**Background**
Primary schools use small science kits that pupils build and keep. A maker of such kits wants a crutch-walking robot: a battery-driven figure that draws its body forward on two long arms, like a person on crutches. Pupils race the finished robots along desk-top lanes.

**Goals**
- Walk 1 m on a smooth desk in under a minute, and straight enough to stay in its lane.
- Run on two AA cells (IEC LR6, 3 V) at an average of 0.6 W or less.
- Mass with cells: 120 g at most.
- Children will hold the arms with the power on. The arm drive must stand 0.176 N·m at the arms' axis with the body held, and the motor must not overheat.
- A pupil of eight or older builds it in a double lesson (90 minutes) with one small cross-head driver. Sub-units may come ready assembled.

**Constraints**
- 100,000 kits a year.
- The lanes are 80 mm wide and pass under gates 170 mm high. Nothing may stick out further at any point of the arms' travel.
- Structural parts must combine with the rest of the range, which has screw holes on a 5 mm grid.
- The drive unit must interchange with the TT gear motors in the maker's other kits: case section 22.4 × 18.8 mm, two 3 mm mounting holes 17.5 mm apart, and output shaft ends 5.4 mm across with flats 3.7 mm apart.
- Indoor use, with drops from a desk and rough handling.
- The maker moulds plastics, stamps small metal parts and assembles by hand at benches. A mould may carry two side slides at most.

# The design

**What one step asks of the arms**

The arms can rock to and fro or turn right round. A rocking arm has to come back, and needs a second mechanism to lift its foot on the return. An arm that turns right round returns over the top, so one shaft and one motor do everything. Two motors would drift out of phase and steer the robot out of its lane.

The arm axis is 72.5 mm high and 40.7 mm ahead of the base's rear edge. The soles reach 80 mm, so each turn lifts the axis by 7.5 mm and rocks the body back about 14° onto that edge. The gate would allow arms of 97 mm. But the axis can rise to only √(40.7² + 72.5²) = 83 mm before the body goes over backward, so 80 mm it is.

Each sole is an arc of 28.5 mm about a point 51.5 mm from the axis, so at landing that point is 44 mm below the axis and the feet touch down √(51.5² − 44²) = 27 mm ahead of it. At 107 g the robot weighs 1.05 N, centred about 30 mm ahead of the rear edge. The feet then carry 1.05 × 30 / 67.5 = 0.47 N and the edge 0.58 N. With friction of 0.35 under the base, the arms need 0.47 × 27 + 0.20 × 72.5 = 27 N·mm. I allow 0.033 N·m.

**Soles that grip while the base slides**

At landing the feet must pull 0.20 N with 0.47 N on them, which takes a friction coefficient of 0.43. Hard ABS soles at about 0.35 would slip. The feet are therefore moulded in TPE of 95 Shore A with a grooved tread, and the base stays smooth ABS. The friction of this TPE on a desk isn't measured yet; below 0.43 the feet need a softer grade.

**117:1 inside a TT case**

A size 130 motor fits the TT form. It runs free at 5,500 rpm on 3 V and gives 4.23 mN·m per ampere above its free current of 0.15 A. A child will stall it, so I buy it with a resettable fuse that holds 0.3 A and trips at 0.6 A. The robot must walk within 0.3 A.

At 48:1 and 65% efficiency, 0.3 A gives 0.020 N·m, which is too little. At 116.9:1 it gives 0.048 N·m, and the arms turn at up to 47 rpm. Stalled, the cells drive 3 / 4.3 = 0.70 A, which gives the 0.176 N·m of the brief.

The motor lies square to the output, so the first mesh is a pinion of 9 on a crown of 31. Three spur meshes follow: 12 to 36, and twice 11 to 37. At module 0.5 each pair has centres of 12 mm, so two axes hold all three. The second gear runs free on the output axle, and the crown and third gear on a 2 mm steel pin. At stall the last mesh carries 176 / 9.25 = 19 N. Over 3 mm of face, with a form factor of 0.3, that is about 42 MPa, against some 65 MPa yield for acetal.

**One torque path to two arms**

Either arm may be the one that is held, so the full torque can cross the case. An acetal axle of 2.5 mm would see 16 × 176 / (π × 2.5³) = 57 MPa in shear, about its strength. I use steel wire, round under the second gear and 2 mm square at both ends. The squares sit 11.5 mm deep in the output gear and in the opposite stub, and bear about 21 MPa.

The shaft measures 45 mm over its ends, so 6 mm enters each coupler. The socket is 0.05 mm narrower than the shaft across the round sides, so the coupler stays on. Four crush ribs in the socket remove play on the flats, because arms out of phase turn the robot. Two screws 7 mm apart hold each arm to its coupler, at 176 / 7 = 25 N each. They pass through a slot, so a pupil can slide the arm. At the slot's end the reach is 81.5 mm, still below 83.

**A body that balances on an L**

Base and upright are the same perforated plate, 60.5 × 40 × 2.5 mm, joined by two steel brackets. A one-piece L would need holes cored in two directions and a deeper mould. The gear motor stands in front of the upright and the cells hang behind it, so the weight lies near the middle of the base. Rocked back 14°, it is still about 18 mm ahead of the rear edge.

A child who holds only the base and grips a raised foot puts 2.2 N × 150 mm = 0.33 N·m on the brackets, half on each. Steel 5 mm wide and 0.7 mm thick would see 6 × 165 / (5 × 0.7²) = 404 MPa and bend open, as it yields at some 300 MPa. At 1 mm it sees 198 MPa. The thicker bend leaves no room for a screw head beside it, so each leg has a single hole, 8 mm from the corner. The screws are 3.5 mm long and end flush with the plate, so none scrapes the desk.

A clamp holds the gear case with four screws. It is 0.25 mm shallower than the case, so the screws always pull it tight. A peg on the case sits in a slot of the clamp and sets the height.

**Cells, knife switch and leads**

The open holder keeps the cells in with moulded barbs. A knife switch at its top links the two cells and is the only stop. I prefer it to a bought slide switch because pupils can see the circuit close. Wide open, its blade stops about 3 mm clear of the passing foot screws, and the arms stand 32 mm from the middle to leave it this room.

Both bottom contacts lie sunk in the wall. The two leads loop over the rear of the base and pass round the upright's left edge to the motor. They cross no moving joint.

**Moulds and dies for 100,000 a year**

The maker's own plastic parts are injection moulded: ABS for structure and case, TPE for the feet, acetal for gears, PP for the holder, and plasticised PVC for the motor strap. Most deep faces have 0.6° of draft; plates, arms, gear teeth, gear bores, the axle's seats, the shaft ends and the couplers' sockets have none. Plates and arms are flat, with every hole a straight pin. Only the holder and the strap need slides, two each. The larger gears' gate scars lie in wells, clear of the thrust faces.

Brackets, switch blade and switch contact are stamped. The axle is cold-formed from wire. Screws, rivets, springs, washer, idler pin and motor are bought.

**Bench work and desk work**

The maker builds the gear motor and the holder. The pin, stub and axle go into the shallow shell, the gears follow in order, and the deep shell closes the case with two screws. The motor then slides into the neck and a strap hooks over it. Last, the holder's two leads are soldered to the motor's tabs and tied together, so holder and gear motor reach the pupil joined.

The pupil joins the plates, screws on the holder, stands the gear motor against the upright and fits the clamp. Screws go in straight past the clamp's cheeks. Arms and feet are screwed up flat on the desk and pressed onto the shaft, both pointing the same way. That makes 18 screws, all with one driver. Cells go in last. To change a motor, the gear motor comes out of its clamp, the leads are unsoldered and the strap unhooks.

**Check against the brief**

The model that follows still lacks the second fuse asked for below, and this holds up its release.

- 1 m in under a minute: to be tested. I estimate 40 mm a step, so 25 steps at 37 to 45 rpm take 33 to 41 s.
- Straight walking: to be tested. By my estimate, arms 2° out of phase turn the robot 13° a step. The lane leaves only 4.6 mm on each side, so the play and tolerances from arm to arm must be added up before release, and tightened until the robot drifts less than that over the whole 1 m. This takes far less than 2°.
- 0.6 W average: to be tested. It takes 0.45 W running free and 0.76 W at the peak of a stride, so about 0.5 W on average.
- 120 g: met by estimate, at 107 g.
- 80 × 170 mm: met. It is 70.8 mm over the screw heads and 152.5 mm with the arms up, or 154 with them at the slot's end.
- 0.176 N·m with the body held: met by calculation from gears to couplers if the upright is held; not shown if only the base is. The plates' 6 mm strips beside the windows may then see 6 × 165 / (4.15 × 2.5²) = 38 MPa at a hole, close to the yield of ABS. The middle strip's share has to be worked out, and the windows narrowed if it is too small; then this needs a test. The last pinion's teeth have the least margin and need a test. The rotor's blow on them when a turning arm is caught is still to be calculated; if they can't bear it, they must be wider.
- Held arms don't overheat the motor: to be tested. Fresh cells trip the fuse, but tired ones may stay below 0.6 A. With the second fuse asked for below, so may fresh ones. The motor's temperature just under the trip, at up to 0.6² × 3.75 = 1.35 W, has to be worked out; if it is too high, the motor needs a fuse that trips lower.
- 90 minutes, one driver: the time is to be tested. One driver is met, as the two solder joints at the motor are made at the bench and none remains for the teacher.
- 5 mm grid: met in all columns and rows of the plates. In plates 38 mm wide the outer holes would leave only 0.6 mm to the edge. At 40 mm they leave 20 − 17.5 − 0.9 = 1.6 mm, for under 1 g more. In the arms and the clamp's front, some holes lie between its points.
- TT interfaces: met. Mounting holes of 3 mm at mid-depth would narrow to 2.9 mm at the outer faces, so they are 3 mm at these narrow ends. Draft would also leave the shaft 3.8 mm over its flats next to the case, so its ends have none and measure 5.4 × 3.7 mm all along.
- Two slides at most: met.
- Drops from a desk: to be tested.

Weak spots: the fuse doesn't protect against a short between the leads or across the motor's tabs. Such a short can burn a child, and protection from it is missed until the holder has a second fuse ahead of the leads. Its seat between a bottom contact and the lead has to be worked out, and so has a rating that lets the robot walk but trips on a short even with tired cells. Its resistance lowers the stall current, so the held-arm test must include it.

design.py (build123d, millimetres) builds the pieces and their assembly, and ends with product, the parts list, where each made piece names the folder of its shop programs. Its other words: bodies: what moves as one, the first standing still; joins: how the copies of a body hold; joints: a tree, each at 0 in the pose drawn; holds_by: the pair that keeps a setting, or hand, or load; flexible: thin and springy; stops: copies that meet at the end of a range; couples: gears, screws, belts and cables; cables: drawn only; order: each copy with the way it comes from, and how far; show: about six seconds of the product at work; bends: pressed aside as the other moves; in_place: wound, tied or threaded where it sits; yearly: how many are made in a year; spec: the ratings, loads, sizes and flows of such a product; drives: what moves each axis; tools: tool points with their payload; balances: it walks, flies, swims or balances; tolerances: datums, sizes and fits that matter, by piece. Part 1 of 2:

FILE: design.py
"""Crutch-walking robot kit: one gear motor swings two long arms over the top, and they draw the body forward between them."""

from math import acos, asin, cos, degrees, pi, radians, sin, tan

from build123d import *


ON_BASE = (Align.CENTER, Align.CENTER, Align.MIN)
UNDER_TOP = (Align.CENTER, Align.CENTER, Align.MAX)
DRAFT = 0.6
SLOPE = tan(radians(DRAFT))
GRID = 5
LEAD_IN = 0.3
PRESS = 0.05
PLAY = 0.2
INSIDE_R = 0.5

# Plates: base and upright are one moulding
PLATE_L, PLATE_W, PLATE_T, PLATE_R = 60, 40, 2.5, 0.8
PLATE_FOOT = 0.5  # the end with the long windows is longer by this, and the upright stands on it
PLATE_HOLE, WINDOW_R = 1.85, 0.4
EDGE_COLUMN = 3.5 * GRID
PLATE_COLUMNS = [side * x for side in (-1, 1) for x in (0.5 * GRID, 1.5 * GRID, 2.5 * GRID, EDGE_COLUMN)]
PLATE_ROWS = [GRID * (row + 0.5) - PLATE_L / 2 for row in range(PLATE_L // GRID)]
PLATE_WINDOWS = [(5, 14, -24.5, 5), (5, 10.5, 15, 24.5)]  # x from, x to, y from, y to

# Brackets
BRACKET_LEG, BRACKET_W, BRACKET_T, BRACKET_BEND, BRACKET_R = 10.5, 5, 1, 0.5, 1
BRACKET_HOLE_AT = 1.5 * GRID + PLATE_FOOT  # one row nearer the corner, the bend leaves no room for a screw's head
SCREW_CLEAR = 2.4
UPRIGHT_Y = BRACKET_HOLE_AT - 1.5 * GRID
UPRIGHT_Z = PLATE_T + BRACKET_HOLE_AT - PLATE_ROWS[1]

# Gear case of the TT gear motor, from its output axis and its seam
CASE_W, CASE_T, CASE_TOP, CASE_BOTTOM, CASE_R, CASE_EDGE = 22.4, 18.8, 11, -25.8, 4, 0.7
SEAM_X = 0.7
DEEP, SHALLOW = CASE_T / 2 + SEAM_X, CASE_T / 2 - SEAM_X
CASE_WALL, CASE_FLOOR = 1, 1.2
NECK_END, NECK_FLAT = -37.2, SHALLOW
TAB_W, TAB_H, TAB_T, TAB_HOLE = 5, 5, 2.7, 2.8
MOUNT_HOLE, MOUNT_AT = 3, [(-8.75, -20.9), (8.75, -20.9)]  # TT mounting holes, 17.5 apart
CASE_SCREW_AT, CASE_BOSS = [(-5.7, -23.2), (5.7, -23.2)], 5
CASE_SCREW_CLEAR, CASE_SCREW_SEAT, CASE_SCREW_SINK = 2.1, 3.7, 1.4
PEG_D, PEG_H, PEG_BOSS = 1.5, 2, 3.6
PEG_AT = [(-8.4, 8.3), (8.4, 8.3), (-9.3, -24.1), (9.3, -24.1)]
BULKHEAD, MOTOR_SEAT = -24.2, -25.6
LOCATOR_D, LOCATOR_H = 3.7, 1.2
LUG_W, LUG_Y, LUG_H, LUG_LIP, LUG_GAP = 5, -32.1, 2.3, 0.8, 1.4
LUG_WINDOW, LUG_TOP, LUG_FOOT = 1.1, 0.7, 1.7
IDLER_BOSS = 4.6

# Gear train, 116.9 : 1; heights run from the seam toward the deep shell
MODULE, PRESSURE_ANGLE, ROOT_ROUND, BACKLASH = 0.5, 20, 0.27, 0.1
# Shift, addendum and dedendum in modules. The long teeth keep a contact ratio of 1.27 with all bearing play taken up.
PINION_FORM, WHEEL_FORM, MOTOR_FORM = (0.3, 1, 1.4), (-0.3, 1.15, 1.25), (0.3, 0.95, 1.25)
MOTOR_TEETH, CROWN_TEETH, CROWN_PINION_TEETH = 9, 31, 12
SECOND_TEETH, PINION_TEETH, WHEEL_TEETH = 36, 11, 37
CENTRES = MODULE * (PINION_TEETH + WHEEL_TEETH) / 2
RATIO = CROWN_TEETH / MOTOR_TEETH * SECOND_TEETH / CROWN_PINION_TEETH * (WHEEL_TEETH / PINION_TEETH) ** 2
BEARING_PLAY, END_PLAY = 0.1, 0.15
CROWN_PLAY, IDLER_PLAY = 0.05, 0.1  # the tooth force holds the crown back against its boss
CROWN_Z, CROWN_DISC, CROWN_TIP, CROWN_PINION_H, CROWN_SLEEVE = -4.25, 1.2, -1.85, 5.15, 4
CROWN_RADII = (7.7, 8.5)
SECOND_Z, SECOND_T, SECOND_H, THRUST_BOSS, THRUST_BOSS_H = -1.3, 2, 6.6, 4, 0.2
THIRD_Z, THIRD_T, THIRD_H = 3.3, 1.7, 5.2
OUTPUT_Z, OUTPUT_T = SECOND_Z + SECOND_H + END_PLAY, 3
OUTPUT_RECESS, OUTPUT_RECESS_D = 1.2, 14.5
GATE_AT, GATE_WELL, GATE_WELL_DEPTH = 3.2, 2, 0.4  # each wheel's gate scar lies sunk in a well
COLLAR_D, COLLAR_T, STUB_SLEEVE = 7.4, 1.2, 4.8
COLLAR_Z = CASE_T / 2 - CASE_FLOOR - END_PLAY
PIN_D, PIN_L, PIN_Z, PIN_SEAT, PIN_ROOM = 2, 17.8, -7.7, 2.05, 0.3
AXLE_D, AXLE_AF, AXLE_L = 2.5, 2, 30  # round under the second gear, square in both hubs
AXLE_Z, AXLE_LAND = SECOND_Z + SECOND_H / 2, SECOND_H + 2 * END_PLAY
AXLE_GRIP = (AXLE_L - AXLE_LAND) / 2
GEAR_BACK, STUB_BACK = OUTPUT_Z - SEAM_X, SEAM_X - SECOND_Z + END_PLAY  # the hubs' inner faces, from the middle of the case
SHAFT_D, SHAFT_AF, SHAFT_ROUND, SHAFT_CORE = 5.4, 3.7, 0.6, 1.5  # TT output shaft
SHAFT_L, JOURNAL_D = 45, 5.6
PINION_Z, PINION_H, PINION_CAP = 3.6, 5, 1
PINION_BORE_LIMITS = [-0.04, 0.025]  # its grip on the plain shaft carries the whole drive

# Size 130 motor, from its front face
MOTOR_D, MOTOR_AF, CAN_L, CAP_L, CAN_WALL = 20, 15, 20.4, 4.6, 0.6
FRONT_BOSS, FRONT_BOSS_H, REAR_BOSS, REAR_BOSS_H = 6.1, 1.6, 10, 2
CAN_NOTCH_W, CAN_NOTCH_H, CAN_EDGE, CAP_EDGE, CAP_GROOVE = 4, 1.6, 0.8, 1.8, (3.6, 1.2)
CAP_WALL, CAP_FLOOR, CAP_SPIGOT = 2.2, 1.2, 2.1
MOTOR_SHAFT = 2
ARMATURE_D, ARMATURE_L, ARMATURE_Z, POLE_W = 12.6, 9, -9.5, 2
POLE_SHOE, POLE_GAP, AIR_GAP, MAGNET_L = 1, 1.8, 0.35, 12
COIL_AT, COIL_H, COIL_T, THRUST_D, THRUST_L = 1.9, 2.7, 1.5, 3.2, 1.5
COMMUTATOR_D, COMMUTATOR_L, BRUSH_Z, BRUSH_W, BRUSH_T = 3.6, 6, -22.2, 2, 0.25
TERMINAL = (10.2, 6.4)

# Motor strap, from the motor's front face
STRAP_T, STRAP_W, STRAP_RING, STRAP_BEND = 1.2, 9.4, 19.4, 2.4
STRAP_EYE_W, STRAP_EYE_H, STRAP_BAR, STRAP_WINDOW = 12.2, 8.2, 2, (7, 4.4)
MOTOR_Y = MOTOR_SEAT - 0.1
STRAP_HOOK = LUG_Y - MOTOR_Y
STRAP_TOP = STRAP_HOOK + STRAP_BAR

# Motor clamp, from the face of the upright
CLAMP_H, CLAMP_FRONT, CLAMP_CHEEK, CLAMP_RIB, CLAMP_NOSE = 15, 2, 1.1, 1.5, 1.4
CLAMP_INSIDE = 19.3
CLAMP_DRAW = 0.25  # the flanges stand off the upright, so that the screws draw the clamp onto the case
CLAMP_DEPTH = CASE_W - CLAMP_DRAW
FLANGE_W, FLANGE_T = 31, 1.3
RIB_PROUD, RIB_FLARE, RIB_FLARE_R, RIB_ROOT, RIB_TAPER = 1.2, 9, 12, 2, 0.4
CLAMP_SCREWS = [(x * 2.5 * GRID, y * GRID / 2) for x in (-1, 1) for y in (-1, 1)]
CLAMP_SLOT = LOCATOR_D + 0.1
CLAMP_ROW, CLAMP_COUNTERBORE, CLAMP_SINK = 5.3, 3.6, 0.8
CLAMP_STEP_AT, CLAMP_STEP = (7.8, 5), 0.8
CLAMP_GATE_AT, CLAMP_WELL, CLAMP_WELL_DEPTH = (GRID / 2, -5.9), 1.6, 0.3
CLAMP_Z = UPRIGHT_Z + PLATE_ROWS[-1] - GRID / 2
EYE_D, EYE_DOME, EYE_H, EYE_BACK, EYE_X, EYE_FILM = 10.4, 8.4, 4.4, 0.7, 5.5, 0.2
EYE_SKIRT = 1.5
PUPIL_D, PUPIL_T, PUPIL_DROP = 6.2, 0.4, 0.85

# Output axis: the case lies against the upright, with its locating peg in the clamp's upper slot
AXIS_Y = UPRIGHT_Y - CASE_W / 2
AXIS_Z = CLAMP_Z + GRID / 2 + CENTRES

# Couplers, arms and feet
COUPLER_L, COUPLER_D, COUPLER_AF, COUPLER_BODY, COUPLER_WAIST, COUPLER_R = 15.5, 7.7, 5.9, 11.5, 9.7, 1.4
SOCKET_L, SOCKET_PLAY, COUPLER_CORE, COUPLER_CORE_L, FORK_HOLE_L = 6, 0.05, 3, 10.2, 5.6
CRUSH, CRUSH_D, CRUSH_AT, CRUSH_LEAD = 0.1, 1, 1.2, 1  # four ribs in the socket grip the shaft's flats
FORK, FORK_D, FORK_DOME = 7, 4.8, 2
COUPLER_X = SHAFT_L / 2 - SOCKET_L
ARM_L, ARM_W, ARM_T, ARM_HOLE, ARM_SLOT = 90, 14.6, 2, 1.6, 2.05
ARM_SLOTS = [(-35, -10), (25, 35)]
ARM_MIDDLE_HOLES = [-42.5, -37.5, -7.5, -2.5, 0, 2.5, 7.5, 12.5, 17.5, 22.5, 37.5, 42.5]
ARM_OFFSET = 29  # from the shaft to the middle of the arm
ARM_X = COUPLER_X + COUPLER_L
FOOT_AT, FOOT_SCREWS = 22.5, 3 * GRID
FOOT_R, FOOT_FLARE, FOOT_WEB, FOOT_RIB, FOOT_RIB_H = 28.5, 24, 1.2, 1.3, 3
HUB_D, HUB_H, HUB_BORE = 8, 3.8, 3.6
SOLE_R, SOLE_T, TREAD_DEPTH, TREAD_PITCH, TREAD_COUNT = 24.5, 2.2, 0.5, 3.2, 19
TREAD_GAP, FOOT_SLOT = (0.15, 0.55), (7.5, 21.5)
SWING = 31.5

# Holder for two AA cells (IEC LR6, 13.7 to 14.5 across), from the middle of its back
HOLDER_L, HOLDER_W, HOLDER_H, HOLDER_WALL, HOLDER_END, HOLDER_R = 60, 32.4, 15.5, 1.2, 2.1, 3
HOLDER_SEAM = 0.12  # the end walls stand in by this
CELL_D, CELL_L, CELL_NUB, CELL_NUB_H = 14.3, 50.3, 5.1, 1.2
BAY_W, DIVIDER_T = 14.6, 1
CELL_X, CELL_Y = (BAY_W + DIVIDER_T) / 2, HOLDER_WALL + CELL_D / 2
BAY_SIDE, BAY_END = CELL_X + BAY_W / 2, HOLDER_L / 2 - HOLDER_END
LIP_H, LIP_BEVEL = 12.6, (0.7, 1.5)
SIDE_OUTLINE = [(8, 9), (LIP_H, 9.2), (LIP_H, 21.5), (9.3, 25.5)]  # height, place along the holder
DIVIDER_ROOT, DIVIDER_H, POST_FROM, POST_TO = 1.7, 5.3, 16, 26  # the divider rises to a post near each end
# Barbs on the side walls and on the posts leave each cell an opening of 13.1.
BARB, BARB_Y, BARB_LAND, BARB_WINDOW = 0.75, 11.6, 0.3, 1.8
SIDE_BARB, POST_BARB = (15, 9), (20.5, 4)  # place along the holder, length
RECESS_D, RECESS_DEPTH, END_SLOT = 8.4, 0.7, (2, 5)
FLOOR_HOLE, FLOOR_HOLE_AT = 2.6, (9, 26.1)
HOLDER_Z, HOLDER_SCREW_X = UPRIGHT_Z + PLATE_ROWS[8], 1.5 * GRID  # two countersunk screws behind the cells

# Knife switch and cell contacts
BLADE_L, BLADE_W, BLADE_T, BLADE_R = 33, 5.7, 0.5, 2
BEAD_L, BEAD_W, BEAD_R, BEAD_H, BEAD_AT = 10, 1.4, 0.6, 0.4, 25
DETENT_D, DETENT_H, DETENT_AT = 0.8, 0.25, (15.7, -1.2)  # a pip that snaps past the crest of the contact's tongue
BLADE_EYE, PIVOT_D = 10.4, 4
# The washer has one wave. It gives 205 N/mm, so 51 N at 1080 MPa, and the blade then takes 2.5 to 3 N at its tip.
WASHER_D, WASHER_T, WASHER_H, WASHER_FREE = 10, 0.35, 0.6, 0.85
PIVOT_H = BLADE_T + WASHER_H
STOP_RIM, STOP_BACK, STOP_H = 6, 7.45, 1.5
CONTACT_W, CONTACT_T, CONTACT_R, CONTACT_BEND, TONGUE_W = 10, 0.4, 0.5, 0.8, 4
CONTACT_FRONT, CONTACT_ROOT, CONTACT_SLIT = 3.9, 3.2, 0.6
CONTACT_TAIL = CELL_D / 2 - 0.03  # it stands on the floor and keeps the contact, or a tag, from turning
CONTACT_RUNS, CONTACT_ANGLES = (4.1, 1.1, 0.9), (22, -57)
PAD_D, PAD_H = 5.2, PIVOT_H - CONTACT_T
RIVET_D, RIVET_HOLE, RIVET_HEAD, PIVOT_HEAD, RIVET_HEAD_H, STAR_D, STAR_H = 3, 3.2, 4.2, 5.5, 0.6, 5.3, 0.5
RIVET_BORE, PETAL_L, PETAL_W = 2, 1.6, 1.5
TAG_D, TAG_T, TAG_L, TAG_W, TAG_HOLE = 6, 0.4, 5.7, 2.8, 0.8
SPRING_WIRE, SPRING_D, SPRING_FREE, SPRING_COILS = 0.5, 5.3, 6.5, 3
SPRING_L = 2 * BAY_END - PIVOT_H - RIVET_HEAD_H - CELL_L - TAG_T
PIVOT_GRIP = PIVOT_H + HOLDER_END - RECESS_DEPTH
TAG_GRIP = TAG_T + HOLDER_END - RECESS_DEPTH
SWITCH_OPEN = 46
SWITCH_WIDE = 115  # the blade stops here, clear of the arms
SWITCH_SHUT = degrees(asin((BLADE_W + PAD_D) / 2 / (2 * CELL_X)))
LEAD_D, LEAD_HOLE = 1.3, 1.4
TIE_AT, TIE_W, TIE_T, TIE_HEAD = (4, 10.5, 8.5), 2.5, 0.9, (4.2, 4.2, 3)

# Thread-forming screws: thread, length, head, height of the head; those in the plates have blunt ends and use the whole thickness
PLATE_SCREW, BASE_SCREW, HOLDER_SCREW = (2.3, 4, 3.5, 1.3), (2.3, 3.5, 3.5, 1.3), (2.3, 4, 4, 0.85)
ARM_SCREW, FOOT_SCREW, CASE_SCREW = (2, 7, 5, 1.4), (2, 4, 5, 1.4), (2, 14, 3.1, 1.2)
FLANGED_CROWN, SCREW_FLANGE_T, CROSS_W, CROSS_H = 3.6, 0.45, 0.5, 1.1
PILOT = 1.6


def polar(radius, angle):
    return radius * cos(radians(angle)), radius * sin(radians(angle))


def double_d(diameter, flats):
    """A circle with two flats that run along x."""
    with BuildSketch(mode=Mode.PRIVATE) as outline:
        Circle(diameter / 2)
        Rectangle(diameter + 1, flats, mode=Mode.INTERSECT)
    return outline.sketch


def involute(angle):
    return tan(angle) - angle


def tooth_angle(teeth, shift, radius):
    """Half the angle that an involute tooth takes up at this radius."""
    pressure = radians(PRESSURE_ANGLE)
    pitch_radius = MODULE * teeth / 2
    thickness = MODULE * (pi / 2 + 2 * shift * tan(pressure)) - BACKLASH / 2
    there = acos(min(pitch_radius * cos(pressure) / radius, 1))
    return degrees(thickness / 2 / pitch_radius + involute(pressure) - involute(there))


def gear_outline(teeth, form):
    """A spur gear with one tooth on +x."""
    shift, addendum, dedendum = form
    pitch_radius = MODULE * teeth / 2
    tip, root = pitch_radius + MODULE * (addendum + shift), pitch_radius - MODULE * (dedendum - shift)
    heel = root + MODULE * ROOT_ROUND
    foot = max(heel, pitch_radius * cos(radians(PRESSURE_ANGLE)))
    flank = [(r, tooth_angle(teeth, shift, r)) for r in (foot, (3 * foot + 2 * tip) / 5, tip)]
    step, half = 360 / teeth, flank[0][1]
    with BuildSketch(mode=Mode.PRIVATE) as outline:
        with BuildLine():
            for middle in (k * step for k in range(teeth)):
                for side in (-1, 1):
                    ThreePointArc(*(polar(r, middle + side * a) for r, a in flank))
                    if foot > heel:
                        Line(polar(heel, middle + side * half), polar(foot, middle + side * half))
                Line(polar(tip, middle - flank[-1][1]), polar(tip, middle + flank[-1][1]))
                ThreePointArc(polar(heel, middle + half), polar(root, middle + step / 2), polar(heel, middle + step - half))
        make_face()
    return outline.sketch


# ---------------------------------------------------------------- frame


def make_plate():
    windows = [(side * (x0 + x1) / 2, (y0 + y1) / 2, x1 - x0, y1 - y0) for x0, x1, y0, y1 in PLATE_WINDOWS for side in (-1, 1)]
    holes = [(x, y) for x in PLATE_COLUMNS for y in PLATE_ROWS if not any(abs(x - u) < w / 2 and abs(y - v) < h / 2 for u, v, w, h in windows)]
    with BuildPart() as plate:
        with BuildSketch():
            with Locations((0, -PLATE_FOOT / 2)):
                RectangleRounded(PLATE_W, PLATE_L + PLATE_FOOT, PLATE_R)
            for x, y, width, length in windows:
                with Locations((x, y)):
                    RectangleRounded(width, length, WINDOW_R, mode=Mode.SUBTRACT)
            with Locations(holes):
                Circle(PLATE_HOLE / 2, mode=Mode.SUBTRACT)
        extrude(amount=PLATE_T)
    return plate.part


def make_bracket():
    """The outer corner lies on the x axis; one leg runs along -y, the other up."""
    with BuildPart() as bracket:
        with BuildSketch(Plane.YZ) as section:
            Polygon((0, 0), (0, BRACKET_LEG), (-BRACKET_T, BRACKET_LEG), (-BRACKET_T, BRACKET_T), (-BRACKET_LEG, BRACKET_T), (-BRACKET_LEG, 0), align=None)
            fillet(section.vertices().sort_by_distance((-BRACKET_T, BRACKET_T, 0))[0], BRACKET_BEND)
            fillet(section.vertices().sort_by_distance((0, 0, 0))[0], BRACKET_BEND + BRACKET_T)
        extrude(amount=BRACKET_W / 2, both=True)
        fillet(bracket.edges().filter_by(Axis.Z).group_by(Axis.Y)[0] + bracket.edges().filter_by(Axis.Y).group_by(Axis.Z)[-1], BRACKET_R)
        with Locations((0, -BRACKET_HOLE_AT, BRACKET_T)):
            Hole(SCREW_CLEAR / 2, BRACKET_T)
        with Locations(Plane.XZ.offset(BRACKET_T)), Locations((0, BRACKET_HOLE_AT)):
            Hole(SCREW_CLEAR / 2, BRACKET_T)
    return bracket.part


def make_clamp():
    """The flanges stand on z = 0; the perforated front is on top."""
    top, cheek = CLAMP_DEPTH + CLAMP_FRONT, CLAMP_INSIDE / 2 + CLAMP_CHEEK
    rib = cheek + RIB_PROUD
    with BuildPart() as clamp:
        with BuildSketch(Plane.XZ):
            with BuildLine():
                Polyline((0, 0), (FLANGE_W / 2, 0), (FLANGE_W / 2, RIB_ROOT))
                RadiusArc((FLANGE_W / 2, RIB_ROOT), (rib, RIB_FLARE), RIB_FLARE_R)
                Polyline((rib, RIB_FLARE), (rib - RIB_TAPER, top), (0, top))
                mirror(about=Plane.YZ)
            make_face()
        extrude(amount=CLAMP_H / 2, both=True)
        # a channel leaves the flanges and the two edge ribs; the cheeks stand between these
        with BuildSketch(Plane.XY.offset(FLANGE_T)):
            Rectangle(2 * FLANGE_W, CLAMP_H - 2 * CLAMP_RIB)
        extrude(amount=top, taper=-DRAFT, mode=Mode.SUBTRACT)
        with BuildSketch(Plane.XZ) as cheeks:
            Trapezoid(2 * cheek, top, 90 - DRAFT, align=(Align.CENTER, Align.MIN))
            fillet(cheeks.vertices().group_by(Axis.Y)[-1], CLAMP_NOSE)
        extrude(amount=CLAMP_H / 2, both=True)
        with BuildSketch():
            Rectangle(2 * FLANGE_W, CLAMP_H)
        extrude(amount=top, taper=DRAFT, mode=Mode.INTERSECT)
        with BuildSketch():
            Rectangle(CLAMP_INSIDE, 2 * CLAMP_H)
        extrude(amount=CLAMP_DEPTH, taper=DRAFT, mode=Mode.SUBTRACT)
        fillet(clamp.edges().filter_by(Axis.Y).filter_by_position(Axis.Z, CLAMP_DEPTH - 0.01, CLAMP_DEPTH + 0.01), INSIDE_R)
        # slots for the screw heads and the case's locating peg
        with BuildSketch(Plane.YZ):
            with GridLocations(GRID, 0, 2, 1):
                Trapezoid(CLAMP_SLOT + 2 * SLOPE * CASE_W / 2, CASE_W / 2, 90 - DRAFT, align=(Align.CENTER, Align.MIN))
                with Locations((0, CASE_W / 2)):
                    Circle(CLAMP_SLOT / 2)
        extrude(amount=cheek, both=True, mode=Mode.SUBTRACT)
        with BuildSketch():
            with GridLocations(0, GRID, 1, 2):
                SlotCenterToCenter(2 * CLAMP_SCREWS[-1][0], SCREW_CLEAR)
        extrude(amount=FLANGE_T, mode=Mode.SUBTRACT)
        with Locations((0, 0, top)):
            with GridLocations(GRID, 2 * CLAMP_ROW, 3, 2):
                Hole(PLATE_HOLE / 2, CLAMP_FRONT)
            Hole(PLATE_HOLE / 2, CLAMP_FRONT)
            with GridLocations(GRID, GRID, 4, 2):
                CounterBoreHole(PLATE_HOLE / 2, CLAMP_COUNTERBORE / 2, CLAMP_SINK, CLAMP_FRONT)
            # the four corners of the front are stepped down, and the gate lies in a well
            with GridLocations(2 * CLAMP_STEP_AT[0] + GRID, 2 * CLAMP_STEP_AT[1] + GRID, 2, 2):
                Box(GRID, GRID, CLAMP_STEP, align=UNDER_TOP, mode=Mode.SUBTRACT)
            with Locations(CLAMP_GATE_AT):
                Hole(CLAMP_WELL / 2, CLAMP_WELL_DEPTH)
    return clamp.part


# ---------------------------------------------------------------- arms


def make_coupler():
    """The socket for the TT shaft opens at z = 0; the fork's bosses stand on x."""
    with BuildPart() as coupler:
        with BuildSketch(Plane.XY.offset(COUPLER_WAIST)) as waist:
            add(double_d(COUPLER_D, COUPLER_AF))
            fillet(waist.vertices().filter_by(lambda corner: abs(corner.Y) > 1), COUPLER_R)
        extrude(amount=-COUPLER_WAIST, taper=DRAFT)
        extrude(waist.sketch, COUPLER_BODY - COUPLER_WAIST, taper=DRAFT)
        with BuildPart(mode=Mode.PRIVATE) as boss:
            with BuildSketch(Plane.XZ):
                with BuildLine():
                    RadiusArc((0, COUPLER_WAIST - FORK_DOME), (FORK_D / 2, COUPLER_WAIST), -FORK_D / 2 - 0.1)
                    Polyline((FORK_D / 2, COUPLER_WAIST), (FORK_D / 2 - 0.1, COUPLER_L), (0, COUPLER_L), (0, COUPLER_WAIST - FORK_DOME))
                make_face()
            revolve()
        with GridLocations(FORK, 0, 2, 1):
            add(boss.part)
            with Locations((0, 0, COUPLER_L)):
                Cone((PILOT - SLOPE * FORK_HOLE_L) / 2, (PILOT + SLOPE * FORK_HOLE_L) / 2, FORK_HOLE_L, align=UNDER_TOP, mode=Mode.SUBTRACT)
                Cone(PILOT / 2, PILOT / 2 + LEAD_IN, LEAD_IN, align=UNDER_TOP, mode=Mode.SUBTRACT)
        extrude(double_d(SHAFT_D - PRESS, SHAFT_AF + SOCKET_PLAY), SOCKET_L, mode=Mode.SUBTRACT)
        chamfer(coupler.faces().sort_by(Axis.Z)[0].inner_wires()[0].edges(), LEAD_IN)
        with BuildPart(mode=Mode.PRIVATE) as rib:
            for z, crest in ((LEAD_IN, SHAFT_AF / 2 + SOCKET_PLAY), (LEAD_IN + CRUSH_LEAD, (SHAFT_AF - CRUSH) / 2), (SOCKET_L, (SHAFT_AF - CRUSH) / 2)):
                with BuildSketch(Plane.XY.offset(z)), Locations((0, crest + CRUSH_D / 2)):
                    Circle(CRUSH_D / 2)
            loft(ruled=True)
        with PolarLocations(0, 2), GridLocations(2 * CRUSH_AT, 0, 2, 1):
            add(rib.part)
        Cone(COUPLER_CORE / 2 + SLOPE * COUPLER_CORE_L, COUPLER_CORE / 2, COUPLER_CORE_L, align=ON_BASE, mode=Mode.SUBTRACT)
    return coupler.part


def make_arm():
    """From its middle; the foot's end is toward +x."""
    with BuildPart() as arm:
        with BuildSketch():
            SlotOverall(ARM_L, ARM_W)
            with GridLocations(GRID, 2 * GRID, ARM_L // GRID - 1, 2):
                Circle(ARM_HOLE / 2, mode=Mode.SUBTRACT)
            with Locations([(x, 0) for x in ARM_MIDDLE_HOLES] + [(0, GRID / 2)]):
                Circle(ARM_HOLE / 2, mode=Mode.SUBTRACT)
            for start, end in ARM_SLOTS:
                with Locations(((start + end) / 2, 0)):
                    RectangleRounded(end - start, ARM_SLOT, WINDOW_R, mode=Mode.SUBTRACT)
        extrude(amount=ARM_T)
    return arm.part


def sector(inset, radius):
    """The foot's outline: two flanks tangent to the hub, and an arc about it."""
    hub = HUB_D / 2 - inset
    x, y = polar(hub, 90 + FOOT_FLARE)
    run, rise = polar(2 * FOOT_R, FOOT_FLARE)
    with BuildSketch(mode=Mode.PRIVATE) as outline:
        Polygon((x, -y), (x + run, -y - rise), (x + run, y + rise), (x, y), align=None)
        Circle(radius, mode=Mode.INTERSECT)
    return outline.sketch


def make_foot():
    """From the hub; the face on z = 0 lies against the arm."""
    root, mouth = TREAD_GAP
    with BuildPart() as foot:
        with BuildSketch():
            add(sector(0, FOOT_R))
            with PolarLocations(FOOT_R, TREAD_COUNT, -TREAD_PITCH * (TREAD_COUNT - 1) / 2, TREAD_PITCH * TREAD_COUNT):
                Polygon((-TREAD_DEPTH, -root), (0.1, -mouth), (0.1, mouth), (-TREAD_DEPTH, root), align=None, mode=Mode.SUBTRACT)
        extrude(amount=SOLE_T)
        extrude(sector(0, SOLE_R + FOOT_RIB), FOOT_RIB_H)
        with BuildSketch(Plane.XY.offset(FOOT_WEB)) as pocket:
            add(sector(FOOT_RIB, SOLE_R))
            fillet(pocket.vertices().group_by(Axis.X)[-1], INSIDE_R)
        extrude(amount=FOOT_RIB_H, mode=Mode.SUBTRACT)
        Cone(HUB_D / 2 + 0.1, HUB_D / 2 + 0.02, HUB_H, align=ON_BASE)
        with Locations((0, 0, HUB_H)):
            CounterBoreHole(ARM_SLOT / 2, HUB_BORE / 2, HUB_H - FOOT_WEB, HUB_H)
        with BuildSketch():
            with Locations((sum(FOOT_SLOT) / 2, 0)):
                SlotOverall(FOOT_SLOT[1] - FOOT_SLOT[0], ARM_SLOT)
        extrude(amount=FOOT_WEB, mode=Mode.SUBTRACT)
    return foot.part


# ---------------------------------------------------------------- gear case


def case_outline(inset, bottom):
    with BuildSketch(mode=Mode.PRIVATE) as outline:
        with Locations((0, bottom)):
            Rectangle(CASE_W - 2 * inset, CASE_TOP - inset - bottom, align=(Align.CENTER, Align.MIN))
        fillet(outline.vertices().group_by(Axis.Y)[-1], CASE_R - inset)
    return outline.sketch


def half_barrel(radius, flat, start, end, lean):
    """Half of the motor's flat-sided section on the seam, from y = start down to y = end; its ends lean in by the draft."""
    with BuildPart(mode=Mode.PRIVATE) as barrel:
        with BuildSketch(Plane.XZ.offset(-start)):
            Circle(radius)
            Rectangle(3 * radius, flat, align=(Align.CENTER, Align.MIN), mode=Mode.INTERSECT)
        extrude(amount=start - end)
        with BuildSketch():
            with Locations((0, (start + end) / 2)):
                Rectangle(3 * radius, start - end)
        extrude(amount=flat, taper=lean, mode=Mode.INTERSECT)
    return barrel.part


def cradle(end):
    """The room for the 130 motor in one shell."""
    return half_barrel(MOTOR_D / 2 + 0.1, MOTOR_AF / 2 + 0.1, MOTOR_SEAT, end, DRAFT)


def shell(depth):
    """What both shells share. The seam is z = 0, the output axis is z, and the neck points to -y."""
    floor = depth - CASE_FLOOR
    with BuildPart(mode=Mode.PRIVATE) as case:
        extrude(case_outline(0, CASE_BOTTOM), depth, taper=DRAFT)
        fillet(case.edges().group_by(Axis.Z)[-1].sort_by(Axis.Y)[1:], CASE_EDGE)
        add(half_barrel(CASE_W / 2 - 0.1, NECK_FLAT, CASE_BOTTOM + 0.5, NECK_END, DRAFT))
        with BuildSketch():
            with Locations((0, CASE_TOP + TAB_H / 2)):
                with Locations((0, -0.25)):
                    RectangleRounded(TAB_W, TAB_H + 0.5, WINDOW_R)
                Circle(TAB_HOLE / 2, mode=Mode.SUBTRACT)
        extrude(amount=TAB_T / 2)
        # the gear room, less the bosses in its corners
        with BuildPart(mode=Mode.SUBTRACT) as room:
            extrude(case_outline(CASE_WALL, BULKHEAD), floor, taper=DRAFT)
            fillet(room.edges().group_by(Axis.Z)[-1], INSIDE_R)
            for places, diameter in ((MOUNT_AT + CASE_SCREW_AT, CASE_BOSS), (PEG_AT, PEG_BOSS)):
                with Locations(places):
                    Cone(diameter / 2, diameter / 2 + SLOPE * floor, floor, align=ON_BASE, mode=Mode.SUBTRACT)
        add(cradle(NECK_END - 1), mode=Mode.SUBTRACT)
        with Locations((0, (BULKHEAD + MOTOR_SEAT) / 2, 0)):
            Cylinder(FRONT_BOSS / 2 + 0.05, 2, rotation=(90, 0, 0), mode=Mode.SUBTRACT)
        with Locations(MOUNT_AT):
            Cone(MOUNT_HOLE / 2 + SLOPE * depth, MOUNT_HOLE / 2, depth, align=ON_BASE, mode=Mode.SUBTRACT)
        with Locations((0, 0, depth)):
            Hole((JOURNAL_D + BEARING_PLAY) / 2, CASE_FLOOR)
        chamfer(case.edges().filter_by(GeomType.CIRCLE).filter_by_position(Axis.Z, floor - 0.01, floor + 0.01).sort_by_distance((0, 0, floor))[0], LEAD_IN)
        # hook for the strap, over a window that lets the core form its lip
        with BuildSketch(Plane.YZ):
            with Locations((LUG_Y, NECK_FLAT)):
                Polygon((0, 0), (0, LUG_GAP), (LUG_LIP, LUG_GAP), (LUG_LIP, LUG_H), (-LUG_TOP, LUG_H), (-LUG_FOOT, 0), align=None)
        extrude(amount=LUG_W / 2, both=True)
        with Locations((0, LUG_Y + LUG_WINDOW / 2, NECK_FLAT)):
            Box(LUG_W, LUG_WINDOW, 2 * CASE_WALL, align=UNDER_TOP, mode=Mode.SUBTRACT)
    return case.part


def make_deep_shell():
    floor, thrust = DEEP - CASE_FLOOR, THIRD_Z + THIRD_H + IDLER_PLAY
    with BuildPart() as case:
        add(shell(DEEP))
        with Locations((0, -CENTRES, DEEP)):
            Cylinder(LOCATOR_D / 2, LOCATOR_H, align=ON_BASE)
        fillet(case.edges().group_by(Axis.Z)[-1], LEAD_IN)
        with Locations((0, -CENTRES, thrust)):
            Cylinder(THRUST_BOSS / 2, floor - thrust, align=ON_BASE)
            Cylinder(PIN_SEAT / 2, PIN_Z + PIN_L + PIN_ROOM - thrust, align=ON_BASE, mode=Mode.SUBTRACT)
            Cone(PIN_D / 2 + LEAD_IN, PIN_D / 2, LEAD_IN, align=ON_BASE, mode=Mode.SUBTRACT)
        with Locations(PEG_AT):
            Cone(PEG_D / 2 + 0.07, PEG_D / 2 + 0.07 - SLOPE * floor, floor, align=ON_BASE, mode=Mode.SUBTRACT)
        with Locations(CASE_SCREW_AT):
            Cone(CASE_SCREW_CLEAR / 2 + SLOPE * DEEP, CASE_SCREW_CLEAR / 2, DEEP, align=ON_BASE, mode=Mode.SUBTRACT)
            with Locations((0, 0, DEEP)):
                Hole(CASE_SCREW_SEAT / 2, CASE_SCREW_SINK)
    return case.part


def make_shallow_shell():
    floor, thrust = SHALLOW - CASE_FLOOR, CROWN_PLAY - CROWN_Z
    with BuildPart() as case:
        add(shell(SHALLOW))
        with Locations(PEG_AT):
            Cylinder(PEG_D / 2, PEG_H, align=UNDER_TOP)
        chamfer(case.edges().group_by(Axis.Z)[0], LEAD_IN)
        with Locations((0, -CENTRES, thrust)):
            Cone(IDLER_BOSS / 2, IDLER_BOSS / 2 + 0.1, floor - thrust, align=ON_BASE)
            Cylinder(PIN_SEAT / 2, -PIN_Z - thrust, align=ON_BASE, mode=Mode.SUBTRACT)
            Cone(PIN_D / 2 + LEAD_IN, PIN_D / 2, LEAD_IN, align=ON_BASE, mode=Mode.SUBTRACT)
        with Locations(CASE_SCREW_AT):
            Cylinder(PILOT / 2, SHALLOW, align=ON_BASE, mode=Mode.SUBTRACT)
            Cone(PILOT / 2 + LEAD_IN, PILOT / 2, LEAD_IN, align=ON_BASE, mode=Mode.SUBTRACT)
    return case.part


def strap_section(inset, top):
    """The strap's U seen from the front, inset from its outer face."""
    half, bottom = NECK_FLAT + STRAP_T - inset - 0.1, -CAN_L - CAP_L - STRAP_T + inset
    spread = half + SLOPE * (top - bottom)
    with BuildSketch(Plane.XZ, mode=Mode.PRIVATE) as section:
        Polygon((-half, bottom), (half, bottom), (spread, top), (-spread, top), align=None)
        fillet(section.vertices().group_by(Axis.Y)[0], STRAP_BEND + STRAP_T - inset)
    return section.sketch


def make_strap():
    """In the motor's coordinates: a ring round the rear boss, and two legs with eyes."""
    bottom, eye = -CAN_L - CAP_L - STRAP_T, STRAP_TOP - STRAP_EYE_H
    with BuildPart() as strap:
        extrude(strap_section(0, STRAP_TOP), MOTOR_D, both=True)
        extrude(strap_section(STRAP_T, STRAP_TOP), MOTOR_D, both=True, mode=Mode.SUBTRACT)
        with BuildPart(mode=Mode.INTERSECT):
            with BuildSketch(Plane.YZ) as legs:
                half = [(STRAP_W / 2 - 0.15, bottom), (STRAP_W / 2, eye - 0.8), (STRAP_EYE_W / 2 - 0.1, eye), (STRAP_EYE_W / 2, STRAP_TOP)]
                Polygon(*half, *((-y, z) for y, z in reversed(half)), align=None)
            extrude(legs.sketch, MOTOR_D, both=True)
            with BuildSketch(Plane.XY.offset(bottom)):
                Circle(STRAP_RING / 2)
            extrude(amount=STRAP_T + STRAP_BEND)
        with Locations((0, 0, bottom + STRAP_T)):
            Hole((REAR_BOSS + PLAY) / 2)
        with BuildSketch(Plane.YZ):
            with Locations((0, STRAP_HOOK - STRAP_WINDOW[1] / 2)):
                RectangleRounded(*STRAP_WINDOW, INSIDE_R)
        extrude(amount=MOTOR_D, both=True, mode=Mode.SUBTRACT)
    return strap.part


# ---------------------------------------------------------------- gears


def bore(diameter, length):
    """A running bore with a lead-in at z = 0."""
    with BuildPart(mode=Mode.PRIVATE) as hole:
        Cylinder(diameter / 2, length, align=ON_BASE)
        Cone(diameter / 2 + LEAD_IN, diameter / 2, LEAD_IN, align=ON_BASE)
    return hole.part


def gate_well(back):
    with BuildPart(mode=Mode.PRIVATE) as well:
        with Locations((GATE_AT, 0, back)):
            Cone(GATE_WELL / 2, GATE_WELL / 2 - GATE_WELL_DEPTH / 2, GATE_WELL_DEPTH, align=ON_BASE)
    return well.part


def make_motor_pinion():
    with BuildPart() as pinion:
        extrude(gear_outline(MOTOR_TEETH, MOTOR_FORM), PINION_H)
        add(bore(MOTOR_SHAFT - PRESS, PINION_H - PINION_CAP), mode=Mode.SUBTRACT)
    return pinion.part


def crown_tooth_section(radius):
    """The rack tooth that the motor pinion rolls on at this radius of the crown."""
    rolling = radius * MOTOR_TEETH / CROWN_TEETH
    flank = tan(acos(MODULE * MOTOR_TEETH / 2 * cos(radians(PRESSURE_ANGLE)) / rolling))
    half = pi * radius / CROWN_TEETH - rolling * radians(tooth_angle(MOTOR_TEETH, MOTOR_FORM[0], rolling)) - BACKLASH / 2
    pitch_z = -CROWN_Z - rolling
    side = [(half + (pitch_z - z) * flank, z) for z in (CROWN_DISC, CROWN_TIP - CROWN_Z)]
    with BuildSketch(Plane.YZ.offset(radius), mode=Mode.PRIVATE) as section:
        Polygon(*side, *((-y, z) for y, z in reversed(side)), align=None)
    return section.sketch


def make_crown_gear():
    height = THIRD_Z - IDLER_PLAY - CROWN_Z
    with BuildPart() as gear:
        Cylinder(CROWN_RADII[1] + 0.1, CROWN_DISC, align=ON_BASE)
        with BuildPart(mode=Mode.PRIVATE) as tooth:
            loft([crown_tooth_section(radius) for radius in CROWN_RADII], ruled=True)
        with PolarLocations(0, CROWN_TEETH):
            add(tooth.part)
        extrude(gear_outline(CROWN_PINION_TEETH, PINION_FORM), CROWN_PINION_H)
        Cylinder(CROWN_SLEEVE / 2, height, align=ON_BASE)
        add(bore(PIN_D + BEARING_PLAY, height), mode=Mode.SUBTRACT)
        add(gate_well(0), mode=Mode.SUBTRACT)
    return gear.part


def make_second_gear():
    with BuildPart() as gear:
        extrude(gear_outline(SECOND_TEETH, WHEEL_FORM), SECOND_T)
        extrude(gear_outline(PINION_TEETH, PINION_FORM), SECOND_H - THRUST_BOSS_H)
        Cylinder(THRUST_BOSS / 2, SECOND_H, align=ON_BASE)
        add(bore(AXLE_D + BEARING_PLAY, SECOND_H), mode=Mode.SUBTRACT)
        add(gate_well(0), mode=Mode.SUBTRACT)
    return gear.part


def make_third_gear():
    with BuildPart() as gear:
        extrude(gear_outline(WHEEL_TEETH, WHEEL_FORM), THIRD_T)
        extrude(gear_outline(PINION_TEETH, PINION_FORM), THIRD_H)
        add(bore(PIN_D + BEARING_PLAY, THIRD_H), mode=Mode.SUBTRACT)
        add(gate_well(0), mode=Mode.SUBTRACT)
    return gear.part


def shaft_end():
    """Collar, journal and flats, with z from the middle of the case. The flats have no draft, so the TT shaft's 5.4 x 3.7 holds all along."""
    root = CASE_T / 2 + SHAFT_ROUND
    with BuildPart(mode=Mode.PRIVATE) as end:
        with BuildSketch(Plane.XY.offset(root)):
            add(double_d(SHAFT_D, SHAFT_AF))
        extrude(amount=SHAFT_L / 2 - root)
        chamfer(end.edges().group_by(Axis.Z)[-1], LEAD_IN)
        with Locations((0, 0, COLLAR_Z)):
            Cylinder(JOURNAL_D / 2, root - COLLAR_Z, align=ON_BASE)
            Cylinder(COLLAR_D / 2, COLLAR_T, align=UNDER_TOP)
    return end.part


def axle_square(grow):
    """The section of the axle's ends: four flats on the round wire."""
    with BuildSketch(mode=Mode.PRIVATE) as square:
        Circle((AXLE_D + grow) / 2)
        Rectangle(AXLE_AF + grow, AXLE_AF + grow, mode=Mode.INTERSECT)
    return square.sketch


def axle_socket(start):
    """The square seat for the axle, which bottoms in it; then a cored hole on to the shaft's tip."""
    floor = start + AXLE_GRIP
    with BuildPart(mode=Mode.PRIVATE) as socket:
        for z, grow in ((start, 2 * LEAD_IN), (start + LEAD_IN, -PRESS), (floor, -PRESS)):
            with BuildSketch(Plane.XY.offset(z)):
                add(axle_square(grow))
        loft(ruled=True)
        with Locations((0, 0, floor)):
            Cone(SHAFT_CORE / 2 - 0.1, SHAFT_CORE / 2, SHAFT_L / 2 - floor, align=ON_BASE)
    return socket.part


def make_output_gear():
    with BuildPart() as gear:
        with BuildSketch(Plane.XY.offset(GEAR_BACK)):
            add(gear_outline(WHEEL_TEETH, WHEEL_FORM))
        extrude(amount=OUTPUT_T)
        with BuildSketch(Plane.XY.offset(GEAR_BACK + OUTPUT_T)):
            Circle(OUTPUT_RECESS_D / 2)
            Circle(COLLAR_D / 2, mode=Mode.SUBTRACT)
        extrude(amount=-OUTPUT_RECESS, mode=Mode.SUBTRACT)
        add(shaft_end())
        add(axle_socket(GEAR_BACK), mode=Mode.SUBTRACT)
        add(gate_well(GEAR_BACK), mode=Mode.SUBTRACT)
    return gear.part


def make_output_stub():
    """Its sleeve keeps the second gear in place."""
    with BuildPart() as stub:
        add(shaft_end())
        with Locations((0, 0, STUB_BACK)):
            Cone(STUB_SLEEVE / 2 - 0.1, STUB_SLEEVE / 2, COLLAR_Z - STUB_BACK, align=ON_BASE)
        add(axle_socket(STUB_BACK), mode=Mode.SUBTRACT)
    return stub.part


def make_axle():
    """Both ends are alike; the second gear slides over one of them onto the round land."""
    with BuildPart() as axle:
        extrude(axle_square(0), AXLE_L / 2, both=True)
        Cylinder(AXLE_D / 2, AXLE_LAND)
    return axle.part


def make_idler_pin():
    with BuildPart() as pin:
        Cylinder(PIN_D / 2, PIN_L, align=ON_BASE)
        chamfer(pin.edges().filter_by(GeomType.CIRCLE), 0.2)
    return pin.part


# ---------------------------------------------------------------- the bought 130 motor


def motor_section(inset):
    return double_d(MOTOR_D - 2 * inset, MOTOR_AF - 2 * inset).rotate(Axis.Z, 90)


def make_motor_can():
    with BuildPart() as can:
        extrude(motor_section(0), -CAN_L)
        fillet(can.edges().group_by(Axis.Z)[-1], CAN_EDGE)
        with BuildSketch(Plane.XY.offset(-CAN_L)):
            add(motor_section(CAN_WALL))
        extrude(amount=CAN_L - CAN_WALL, mode=Mode.SUBTRACT)
        Cylinder(FRONT_BOSS / 2, FRONT_BOSS_H, align=ON_BASE)
        chamfer(can.edges().group_by(Axis.Z)[-1], LEAD_IN)
        with Locations((0, 0, -CAN_WALL)):
            Cylinder(FRONT_BOSS / 2 - CAN_WALL, FRONT_BOSS_H, align=ON_BASE, mode=Mode.SUBTRACT)
        Hole(MOTOR_SHAFT / 2 + 0.3)
        # the rim is cut back and staked into the end cap's two grooves
        with BuildSketch(Plane.XZ):
            with Locations((0, -CAN_L)):
                Rectangle(CAN_NOTCH_W, 2 * CAN_NOTCH_H - 1)
                with GridLocations(CAN_NOTCH_W - 0.8, 0, 2, 1):
                    SlotOverall(2 * CAN_NOTCH_H, 0.8, rotation=90)
        extrude(amount=MOTOR_D, both=True, mode=Mode.SUBTRACT)
    return can.part


def make_motor_bush():
    with BuildPart() as bush:
        with Locations((0, 0, -CAN_WALL)):
            Cylinder(FRONT_BOSS / 2 - CAN_WALL, FRONT_BOSS_H, align=ON_BASE)
        Hole(MOTOR_SHAFT / 2 + 0.02)
    return bush.part


def make_motor_magnet():
    with BuildPart() as magnet:
        with BuildSketch(Plane.XY.offset(ARMATURE_Z)):
            add(motor_section(CAN_WALL))
            Circle(ARMATURE_D / 2 + AIR_GAP, mode=Mode.SUBTRACT)
            Polygon((0, 0), polar(MOTOR_D, 30), polar(MOTOR_D, 90), polar(MOTOR_D, 150), align=None, mode=Mode.INTERSECT)
        extrude(amount=MAGNET_L / 2, both=True)
    return magnet.part


def make_motor_brush():
    """A leaf on the commutator, which ends outside in the solder tab."""
    lie = (COMMUTATOR_D + BRUSH_T) / 2
    with BuildPart() as brush:
        with BuildSketch():
            with BuildLine():
                FilletPolyline((-1.5, lie), (4, lie), (6, 4.8), TERMINAL, radius=0.6)
                offset(amount=BRUSH_T / 2)
            make_face()
        extrude(amount=BRUSH_W / 2, both=True)
        with Locations(Location((TERMINAL[0] - 1, TERMINAL[1] - 0.4, 0), (90, 0, 0))):
            Cylinder(0.5, 2, mode=Mode.SUBTRACT)
    return brush.part


BRUSH_PLACES = [Location((0, 0, BRUSH_Z), (turn, 0, 0)) for turn in (0, 180)]


def make_motor_end_cap():
    with BuildPart() as cap:
        with BuildSketch(Plane.XY.offset(-CAN_L)):
            add(motor_section(0))
        extrude(amount=-CAP_L)
        fillet(cap.edges().group_by(Axis.Z)[0], CAP_EDGE)
        with BuildSketch(Plane.XY.offset(-CAN_L)):
            add(motor_section(CAN_WALL))
        extrude(amount=CAP_SPIGOT)
        with BuildSketch(Plane.XY.offset(CAP_FLOOR - CAN_L - CAP_L)):
            add(motor_section(CAP_WALL))
        extrude(amount=2 * CAP_L, mode=Mode.SUBTRACT)
        with Locations((0, 0, -CAN_L - CAP_L)):
            Cylinder(REAR_BOSS / 2, REAR_BOSS_H, align=UNDER_TOP)
        chamfer(cap.edges().group_by(Axis.Z)[0], LEAD_IN)
        Hole(MOTOR_SHAFT / 2 + 0.03, CAN_L + CAP_L + REAR_BOSS_H)
        with Locations((0, 0, CAN_NOTCH_H - CAN_L)), GridLocations(0, MOTOR_D, 1, 2):
            Box(CAP_GROOVE[0], 2 * CAP_GROOVE[1], 2 * CAP_L, align=UNDER_TOP, mode=Mode.SUBTRACT)
        with Locations(BRUSH_PLACES):
            add(make_motor_brush(), mode=Mode.SUBTRACT)
    return cap.part


def make_motor_rotor():
    """Shaft, three-pole stack, thrust sleeve and commutator."""
    tail = -CAN_L - CAP_L - REAR_BOSS_H
    with BuildPart() as rotor:
        with Locations((0, 0, tail)):
            Cylinder(MOTOR_SHAFT / 2, PINION_Z + PINION_H - PINION_CAP - tail, align=ON_BASE)
        chamfer(rotor.edges().filter_by(GeomType.CIRCLE), 0.2)
        with BuildSketch(Plane.XY.offset(ARMATURE_Z)):
            Circle(ARMATURE_D / 2)
            Circle(ARMATURE_D / 2 - POLE_SHOE, mode=Mode.SUBTRACT)
            with PolarLocations(ARMATURE_D / 2, 3, 60):
                Rectangle(3 * POLE_SHOE, POLE_GAP, mode=Mode.SUBTRACT)
            with PolarLocations(0, 3):
                Rectangle((ARMATURE_D - POLE_SHOE) / 2, POLE_W, align=(Align.MIN, Align.CENTER))
            Circle(COMMUTATOR_D / 2)
        extrude(amount=ARMATURE_L / 2, both=True)
        with Locations((0, 0, -CAN_WALL - END_PLAY)):
            Cylinder(THRUST_D / 2, THRUST_L, align=UNDER_TOP)
        with Locations((0, 0, CAP_FLOOR - CAN_L - CAP_L + END_PLAY)):
            Cylinder(COMMUTATOR_D / 2, COMMUTATOR_L, align=ON_BASE)
    return rotor.part


def make_motor_winding():
    with BuildPart() as winding:
        with BuildSketch(Plane.YZ.offset(COIL_AT)):
            with Locations((0, ARMATURE_Z)):
                RectangleRounded(POLE_W + 2 * COIL_T, ARMATURE_L + 2 * COIL_T, COIL_T)
                Rectangle(POLE_W, ARMATURE_L, mode=Mode.SUBTRACT)
        extrude(amount=COIL_H)
    return winding.part


# ---------------------------------------------------------------- cell holder and switch


def bay_end(y):
    """Where the drafted inner face of an end wall lies at this height."""
    return BAY_END + SLOPE * (y - CELL_Y + TAG_D / 2)


def holder_section(inset):
    back = HOLDER_W / 2 - SLOPE * HOLDER_H / 2 - inset
    with BuildSketch(mode=Mode.PRIVATE) as section:
        Polygon((-back, inset), (back, inset), (back + SLOPE * HOLDER_H, HOLDER_H), (-back - SLOPE * HOLDER_H, HOLDER_H), align=None)
        fillet(section.vertices().group_by(Axis.Y)[-1], HOLDER_R)
    return section.sketch

def holder_room(top):
    """The bay for the cells, and the cut-outs and bevels of the side walls, up to y = top."""
    side = SIDE_OUTLINE + [(SIDE_OUTLINE[-1][0], bay_end(SIDE_OUTLINE[-1][0])), (top, bay_end(top))]
    run, rise = LIP_BEVEL
    with BuildPart(mode=Mode.PRIVATE) as room:
        with BuildSketch(Plane.ZX.offset(HOLDER_WALL)):
            Rectangle(2 * bay_end(HOLDER_WALL), 2 * BAY_SIDE - SLOPE * CELL_D)
        extrude(amount=top - HOLDER_WALL, taper=-DRAFT)
        with BuildSketch(Plane.YZ) as outline:
            Polygon(*side, *((y, -z) for y, z in reversed(side)), align=None)
            fillet(outline.vertices().filter_by_position(Axis.Y, -BAY_END + 1, BAY_END - 1), 1)
        extrude(amount=2 * HOLDER_W, both=True)
        with BuildSketch():
            Polygon((HOLDER_W / 2 - 2 * run, LIP_H + rise), (HOLDER_W / 2 + run, LIP_H - 2 * rise), (HOLDER_W / 2 + run, LIP_H + rise), align=None)
            mirror(about=Plane.YZ)
        extrude(amount=SIDE_OUTLINE[-1][1], both=True)
    return room.part


def barb_windows(bottom):
    """The way of the steel that forms the barbs from behind."""
    with BuildPart(mode=Mode.PRIVATE) as windows:
        with BuildSketch(Plane.ZX.offset(BARB_Y)):
            for (place, length), pitch in ((SIDE_BARB, 2 * BAY_SIDE - BARB_WINDOW + 0.1), (POST_BARB, DIVIDER_T + BARB_WINDOW - 0.04)):
                with GridLocations(2 * place, pitch, 2, 2):
                    Rectangle(length + 0.4, BARB_WINDOW)
        extrude(amount=bottom - BARB_Y, taper=-DRAFT)
    return windows.part


def divider():
    """The wall between the cells: low in the middle, and up past their axes near both ends."""
    lean, waist = SLOPE * (LIP_H - DIVIDER_H), CELL_Y - 0.5
    half = [(DIVIDER_ROOT / 2, HOLDER_WALL), (DIVIDER_T / 2 + SLOPE * (BARB_Y - waist), waist), (DIVIDER_T / 2 - SLOPE * (LIP_H - BARB_Y), LIP_H)]
    side = [(DIVIDER_H, POST_FROM - lean), (LIP_H, POST_FROM), (LIP_H, POST_TO), (DIVIDER_H, POST_TO + lean), (DIVIDER_H, BAY_END + 0.5), (0, BAY_END + 0.5)]
    with BuildPart(mode=Mode.PRIVATE) as wall:
        with BuildSketch():
            Polygon(*half, *((-x, y) for x, y in reversed(half)), align=None)
        extrude(amount=HOLDER_L / 2, both=True)
        with BuildSketch(Plane.YZ):
            Polygon(*side, *((y, -z) for y, z in reversed(side)), align=None)
        extrude(amount=DIVIDER_ROOT, both=True, mode=Mode.INTERSECT)
    return wall.part


def make_holder():
    """The back is y = 0, the cells lie along z, and the switch is at the top."""
    floor = HOLDER_WALL / 2 - CELL_Y
    with BuildPart() as holder:
        extrude(holder_section(0), BAY_END - 0.3, both=True)
        extrude(holder_section(HOLDER_SEAM), HOLDER_L / 2, both=True)
        add(holder_room(HOLDER_H + 1), mode=Mode.SUBTRACT)
        add(divider())
        add(barb_windows(-1), mode=Mode.SUBTRACT)
        # barbs that keep the cells in: on the side walls, and on both faces of the posts
        for (place, length), wall, reach in ((SIDE_BARB, BAY_SIDE, -BARB), (POST_BARB, DIVIDER_T / 2, BARB)):
            tip, root = wall + reach, wall - reach / 3
            for z in (-place, place):
                with BuildSketch(Plane.XY.offset(z)):
                    Polygon((tip, BARB_Y), (root, BARB_Y), (root, LIP_H), (wall + reach / 10, LIP_H), (tip, BARB_Y + BARB_LAND), align=None)
                    mirror(about=Plane.YZ)
                extrude(amount=length / 2, both=True)
        # under the top wall the blade's edge meets a face at each end of its swing: the contact's pad, and a block in the corner
        with BuildSketch(Plane.XY.offset(BAY_END - PAD_H)), Locations((-CELL_X, CELL_Y)):
            near, far = (2 * CELL_X + side * PAD_D / 2 for side in (-1, 1))
            edge = [(x, x * tan(radians(SWITCH_SHUT)) - BLADE_W / 2 / cos(radians(SWITCH_SHUT))) for x in (far, near)]
            Polygon((near - SLOPE * CELL_Y, floor), (far + 2 * SLOPE * CELL_Y, floor), *edge, align=None)
        extrude(amount=PAD_H + 0.5)
        with BuildSketch(Plane.XY.offset(BAY_END - STOP_H).rotated((DRAFT, 0, 0))), Locations((-CELL_X, CELL_Y)):
            near = -BLADE_EYE / 2 - PLAY
            lean, beside = 1 / tan(radians(SWITCH_WIDE)), BLADE_W / 2 / sin(radians(SWITCH_WIDE))
            edge = [(near - SLOPE * CELL_D, (near - SLOPE * CELL_D + beside) / lean), (STOP_RIM * lean - beside, STOP_RIM)]
            Polygon((near, floor), *edge, (-STOP_BACK, STOP_RIM), (-STOP_BACK - SLOPE * CELL_D, floor), align=None)
        extrude(amount=STOP_H + 0.5)
        with Locations((0, CELL_Y, HOLDER_L / 2)):
            with GridLocations(2 * CELL_X, 0, 2, 1):
                CounterBoreHole(RIVET_HOLE / 2, RECESS_D / 2, RECESS_DEPTH, HOLDER_L + 1)
            Box(*END_SLOT, HOLDER_END + 0.5, align=UNDER_TOP, mode=Mode.SUBTRACT)
        # Both poles lie sunk in the bottom wall, where nothing flat can bridge them, and each lead leaves by a snug hole
        for x, depth in ((CELL_X, RECESS_DEPTH), (-CELL_X, RECESS_DEPTH + SPRING_WIRE)):
            with Locations((x, CELL_Y, -HOLDER_L / 2)):
                Cylinder(RECESS_D / 2, depth, align=ON_BASE, mode=Mode.SUBTRACT)
                with Locations((0, -TAG_L)):
                    Cylinder(LEAD_HOLE / 2, HOLDER_END + 0.2, align=ON_BASE, mode=Mode.SUBTRACT)
                    Cone(LEAD_HOLE / 2 + 0.15, LEAD_HOLE / 2, LEAD_IN, align=ON_BASE, mode=Mode.SUBTRACT)
        with Locations(Plane.ZX.offset(HOLDER_WALL)):
            with GridLocations(0, 2 * HOLDER_SCREW_X, 1, 2):
                CounterSinkHole(SCREW_CLEAR / 2, HOLDER_SCREW[2] / 2, HOLDER_WALL, 90)
            with GridLocations(2 * FLOOR_HOLE_AT[1], 2 * FLOOR_HOLE_AT[0], 2, 2):
                Hole(FLOOR_HOLE / 2, HOLDER_WALL)
    return holder.part


def blade_outline():
    with BuildSketch(mode=Mode.PRIVATE) as outline:
        Rectangle(BLADE_L, BLADE_W, align=(Align.MIN, Align.CENTER))
        fillet(outline.vertices().group_by(Axis.X)[-1], BLADE_R)
        Circle(BLADE_EYE / 2)
        fillet(outline.vertices().filter_by_position(Axis.X, 1, BLADE_EYE / 2 - 0.1), INSIDE_R)
    return outline.sketch


def make_blade():
    """From its pivot, along +x. The bead and the detent's pip are pressed downward, so that the top runs flat on the holder's wall."""
    with BuildPart() as blade:
        with BuildSketch():
            add(blade_outline())
            Circle((PIVOT_D + PLAY) / 2, mode=Mode.SUBTRACT)
        extrude(amount=BLADE_T)
        for z, mode in ((0, Mode.ADD), (BLADE_T, Mode.SUBTRACT)):
            with BuildSketch(Plane.XY.offset(z)):
                with Locations((BEAD_AT, 0)):
                    RectangleRounded(BEAD_L + 2 * BEAD_H, BEAD_W + 2 * BEAD_H, BEAD_R + BEAD_H)
            extrude(amount=-BEAD_H, taper=45, mode=mode)
            with Locations((*DETENT_AT, z)):
                Cone(DETENT_D / 2, DETENT_D / 2 + DETENT_H, DETENT_H, align=UNDER_TOP, mode=mode)
    return blade.part


def contact_slit():
    """It runs round the riveted land and frees the two spring arms."""
    middle = (PAD_D + CONTACT_SLIT) / 2
    with BuildSketch(mode=Mode.PRIVATE) as slit:
        with BuildLine():
            bow = CenterArc((0, 0), middle, 0, 180)
            for end in (bow @ 0, bow @ 1):
                Line(end, end - (0, CONTACT_ROOT))
            offset(amount=CONTACT_SLIT / 2)
        make_face()
    return slit.sketch


def make_contact():
    """From its rivet hole. Two arms carry the tongue, which runs along +y, rises to press on the blade and falls again to lead it in."""
    with BuildPart() as contact:
        with BuildSketch(Plane.YZ):
            with BuildLine():
                path = Line((-CONTACT_TAIL, CONTACT_T / 2), (CONTACT_RUNS[0], CONTACT_T / 2))
                for run, angle in zip(CONTACT_RUNS[1:], CONTACT_ANGLES):
                    bend = JernArc(path @ 1, path % 1, CONTACT_BEND + CONTACT_T / 2, angle)
                    path = Line(bend @ 1, bend @ 1 + (bend % 1) * run)
            trace(line_width=CONTACT_T)
        extrude(amount=CONTACT_W / 2, both=True)
        with BuildSketch():
            with Locations((0, (CONTACT_FRONT - CONTACT_TAIL) / 2)):
                RectangleRounded(CONTACT_W, CONTACT_FRONT + CONTACT_TAIL, CONTACT_R)
            Rectangle(TONGUE_W, 2 * CONTACT_W, align=(Align.CENTER, Align.MIN))
            add(contact_slit(), mode=Mode.SUBTRACT)
            Circle(RIVET_HOLE / 2, mode=Mode.SUBTRACT)
        extrude(amount=2, both=True, mode=Mode.INTERSECT)
    return contact.part
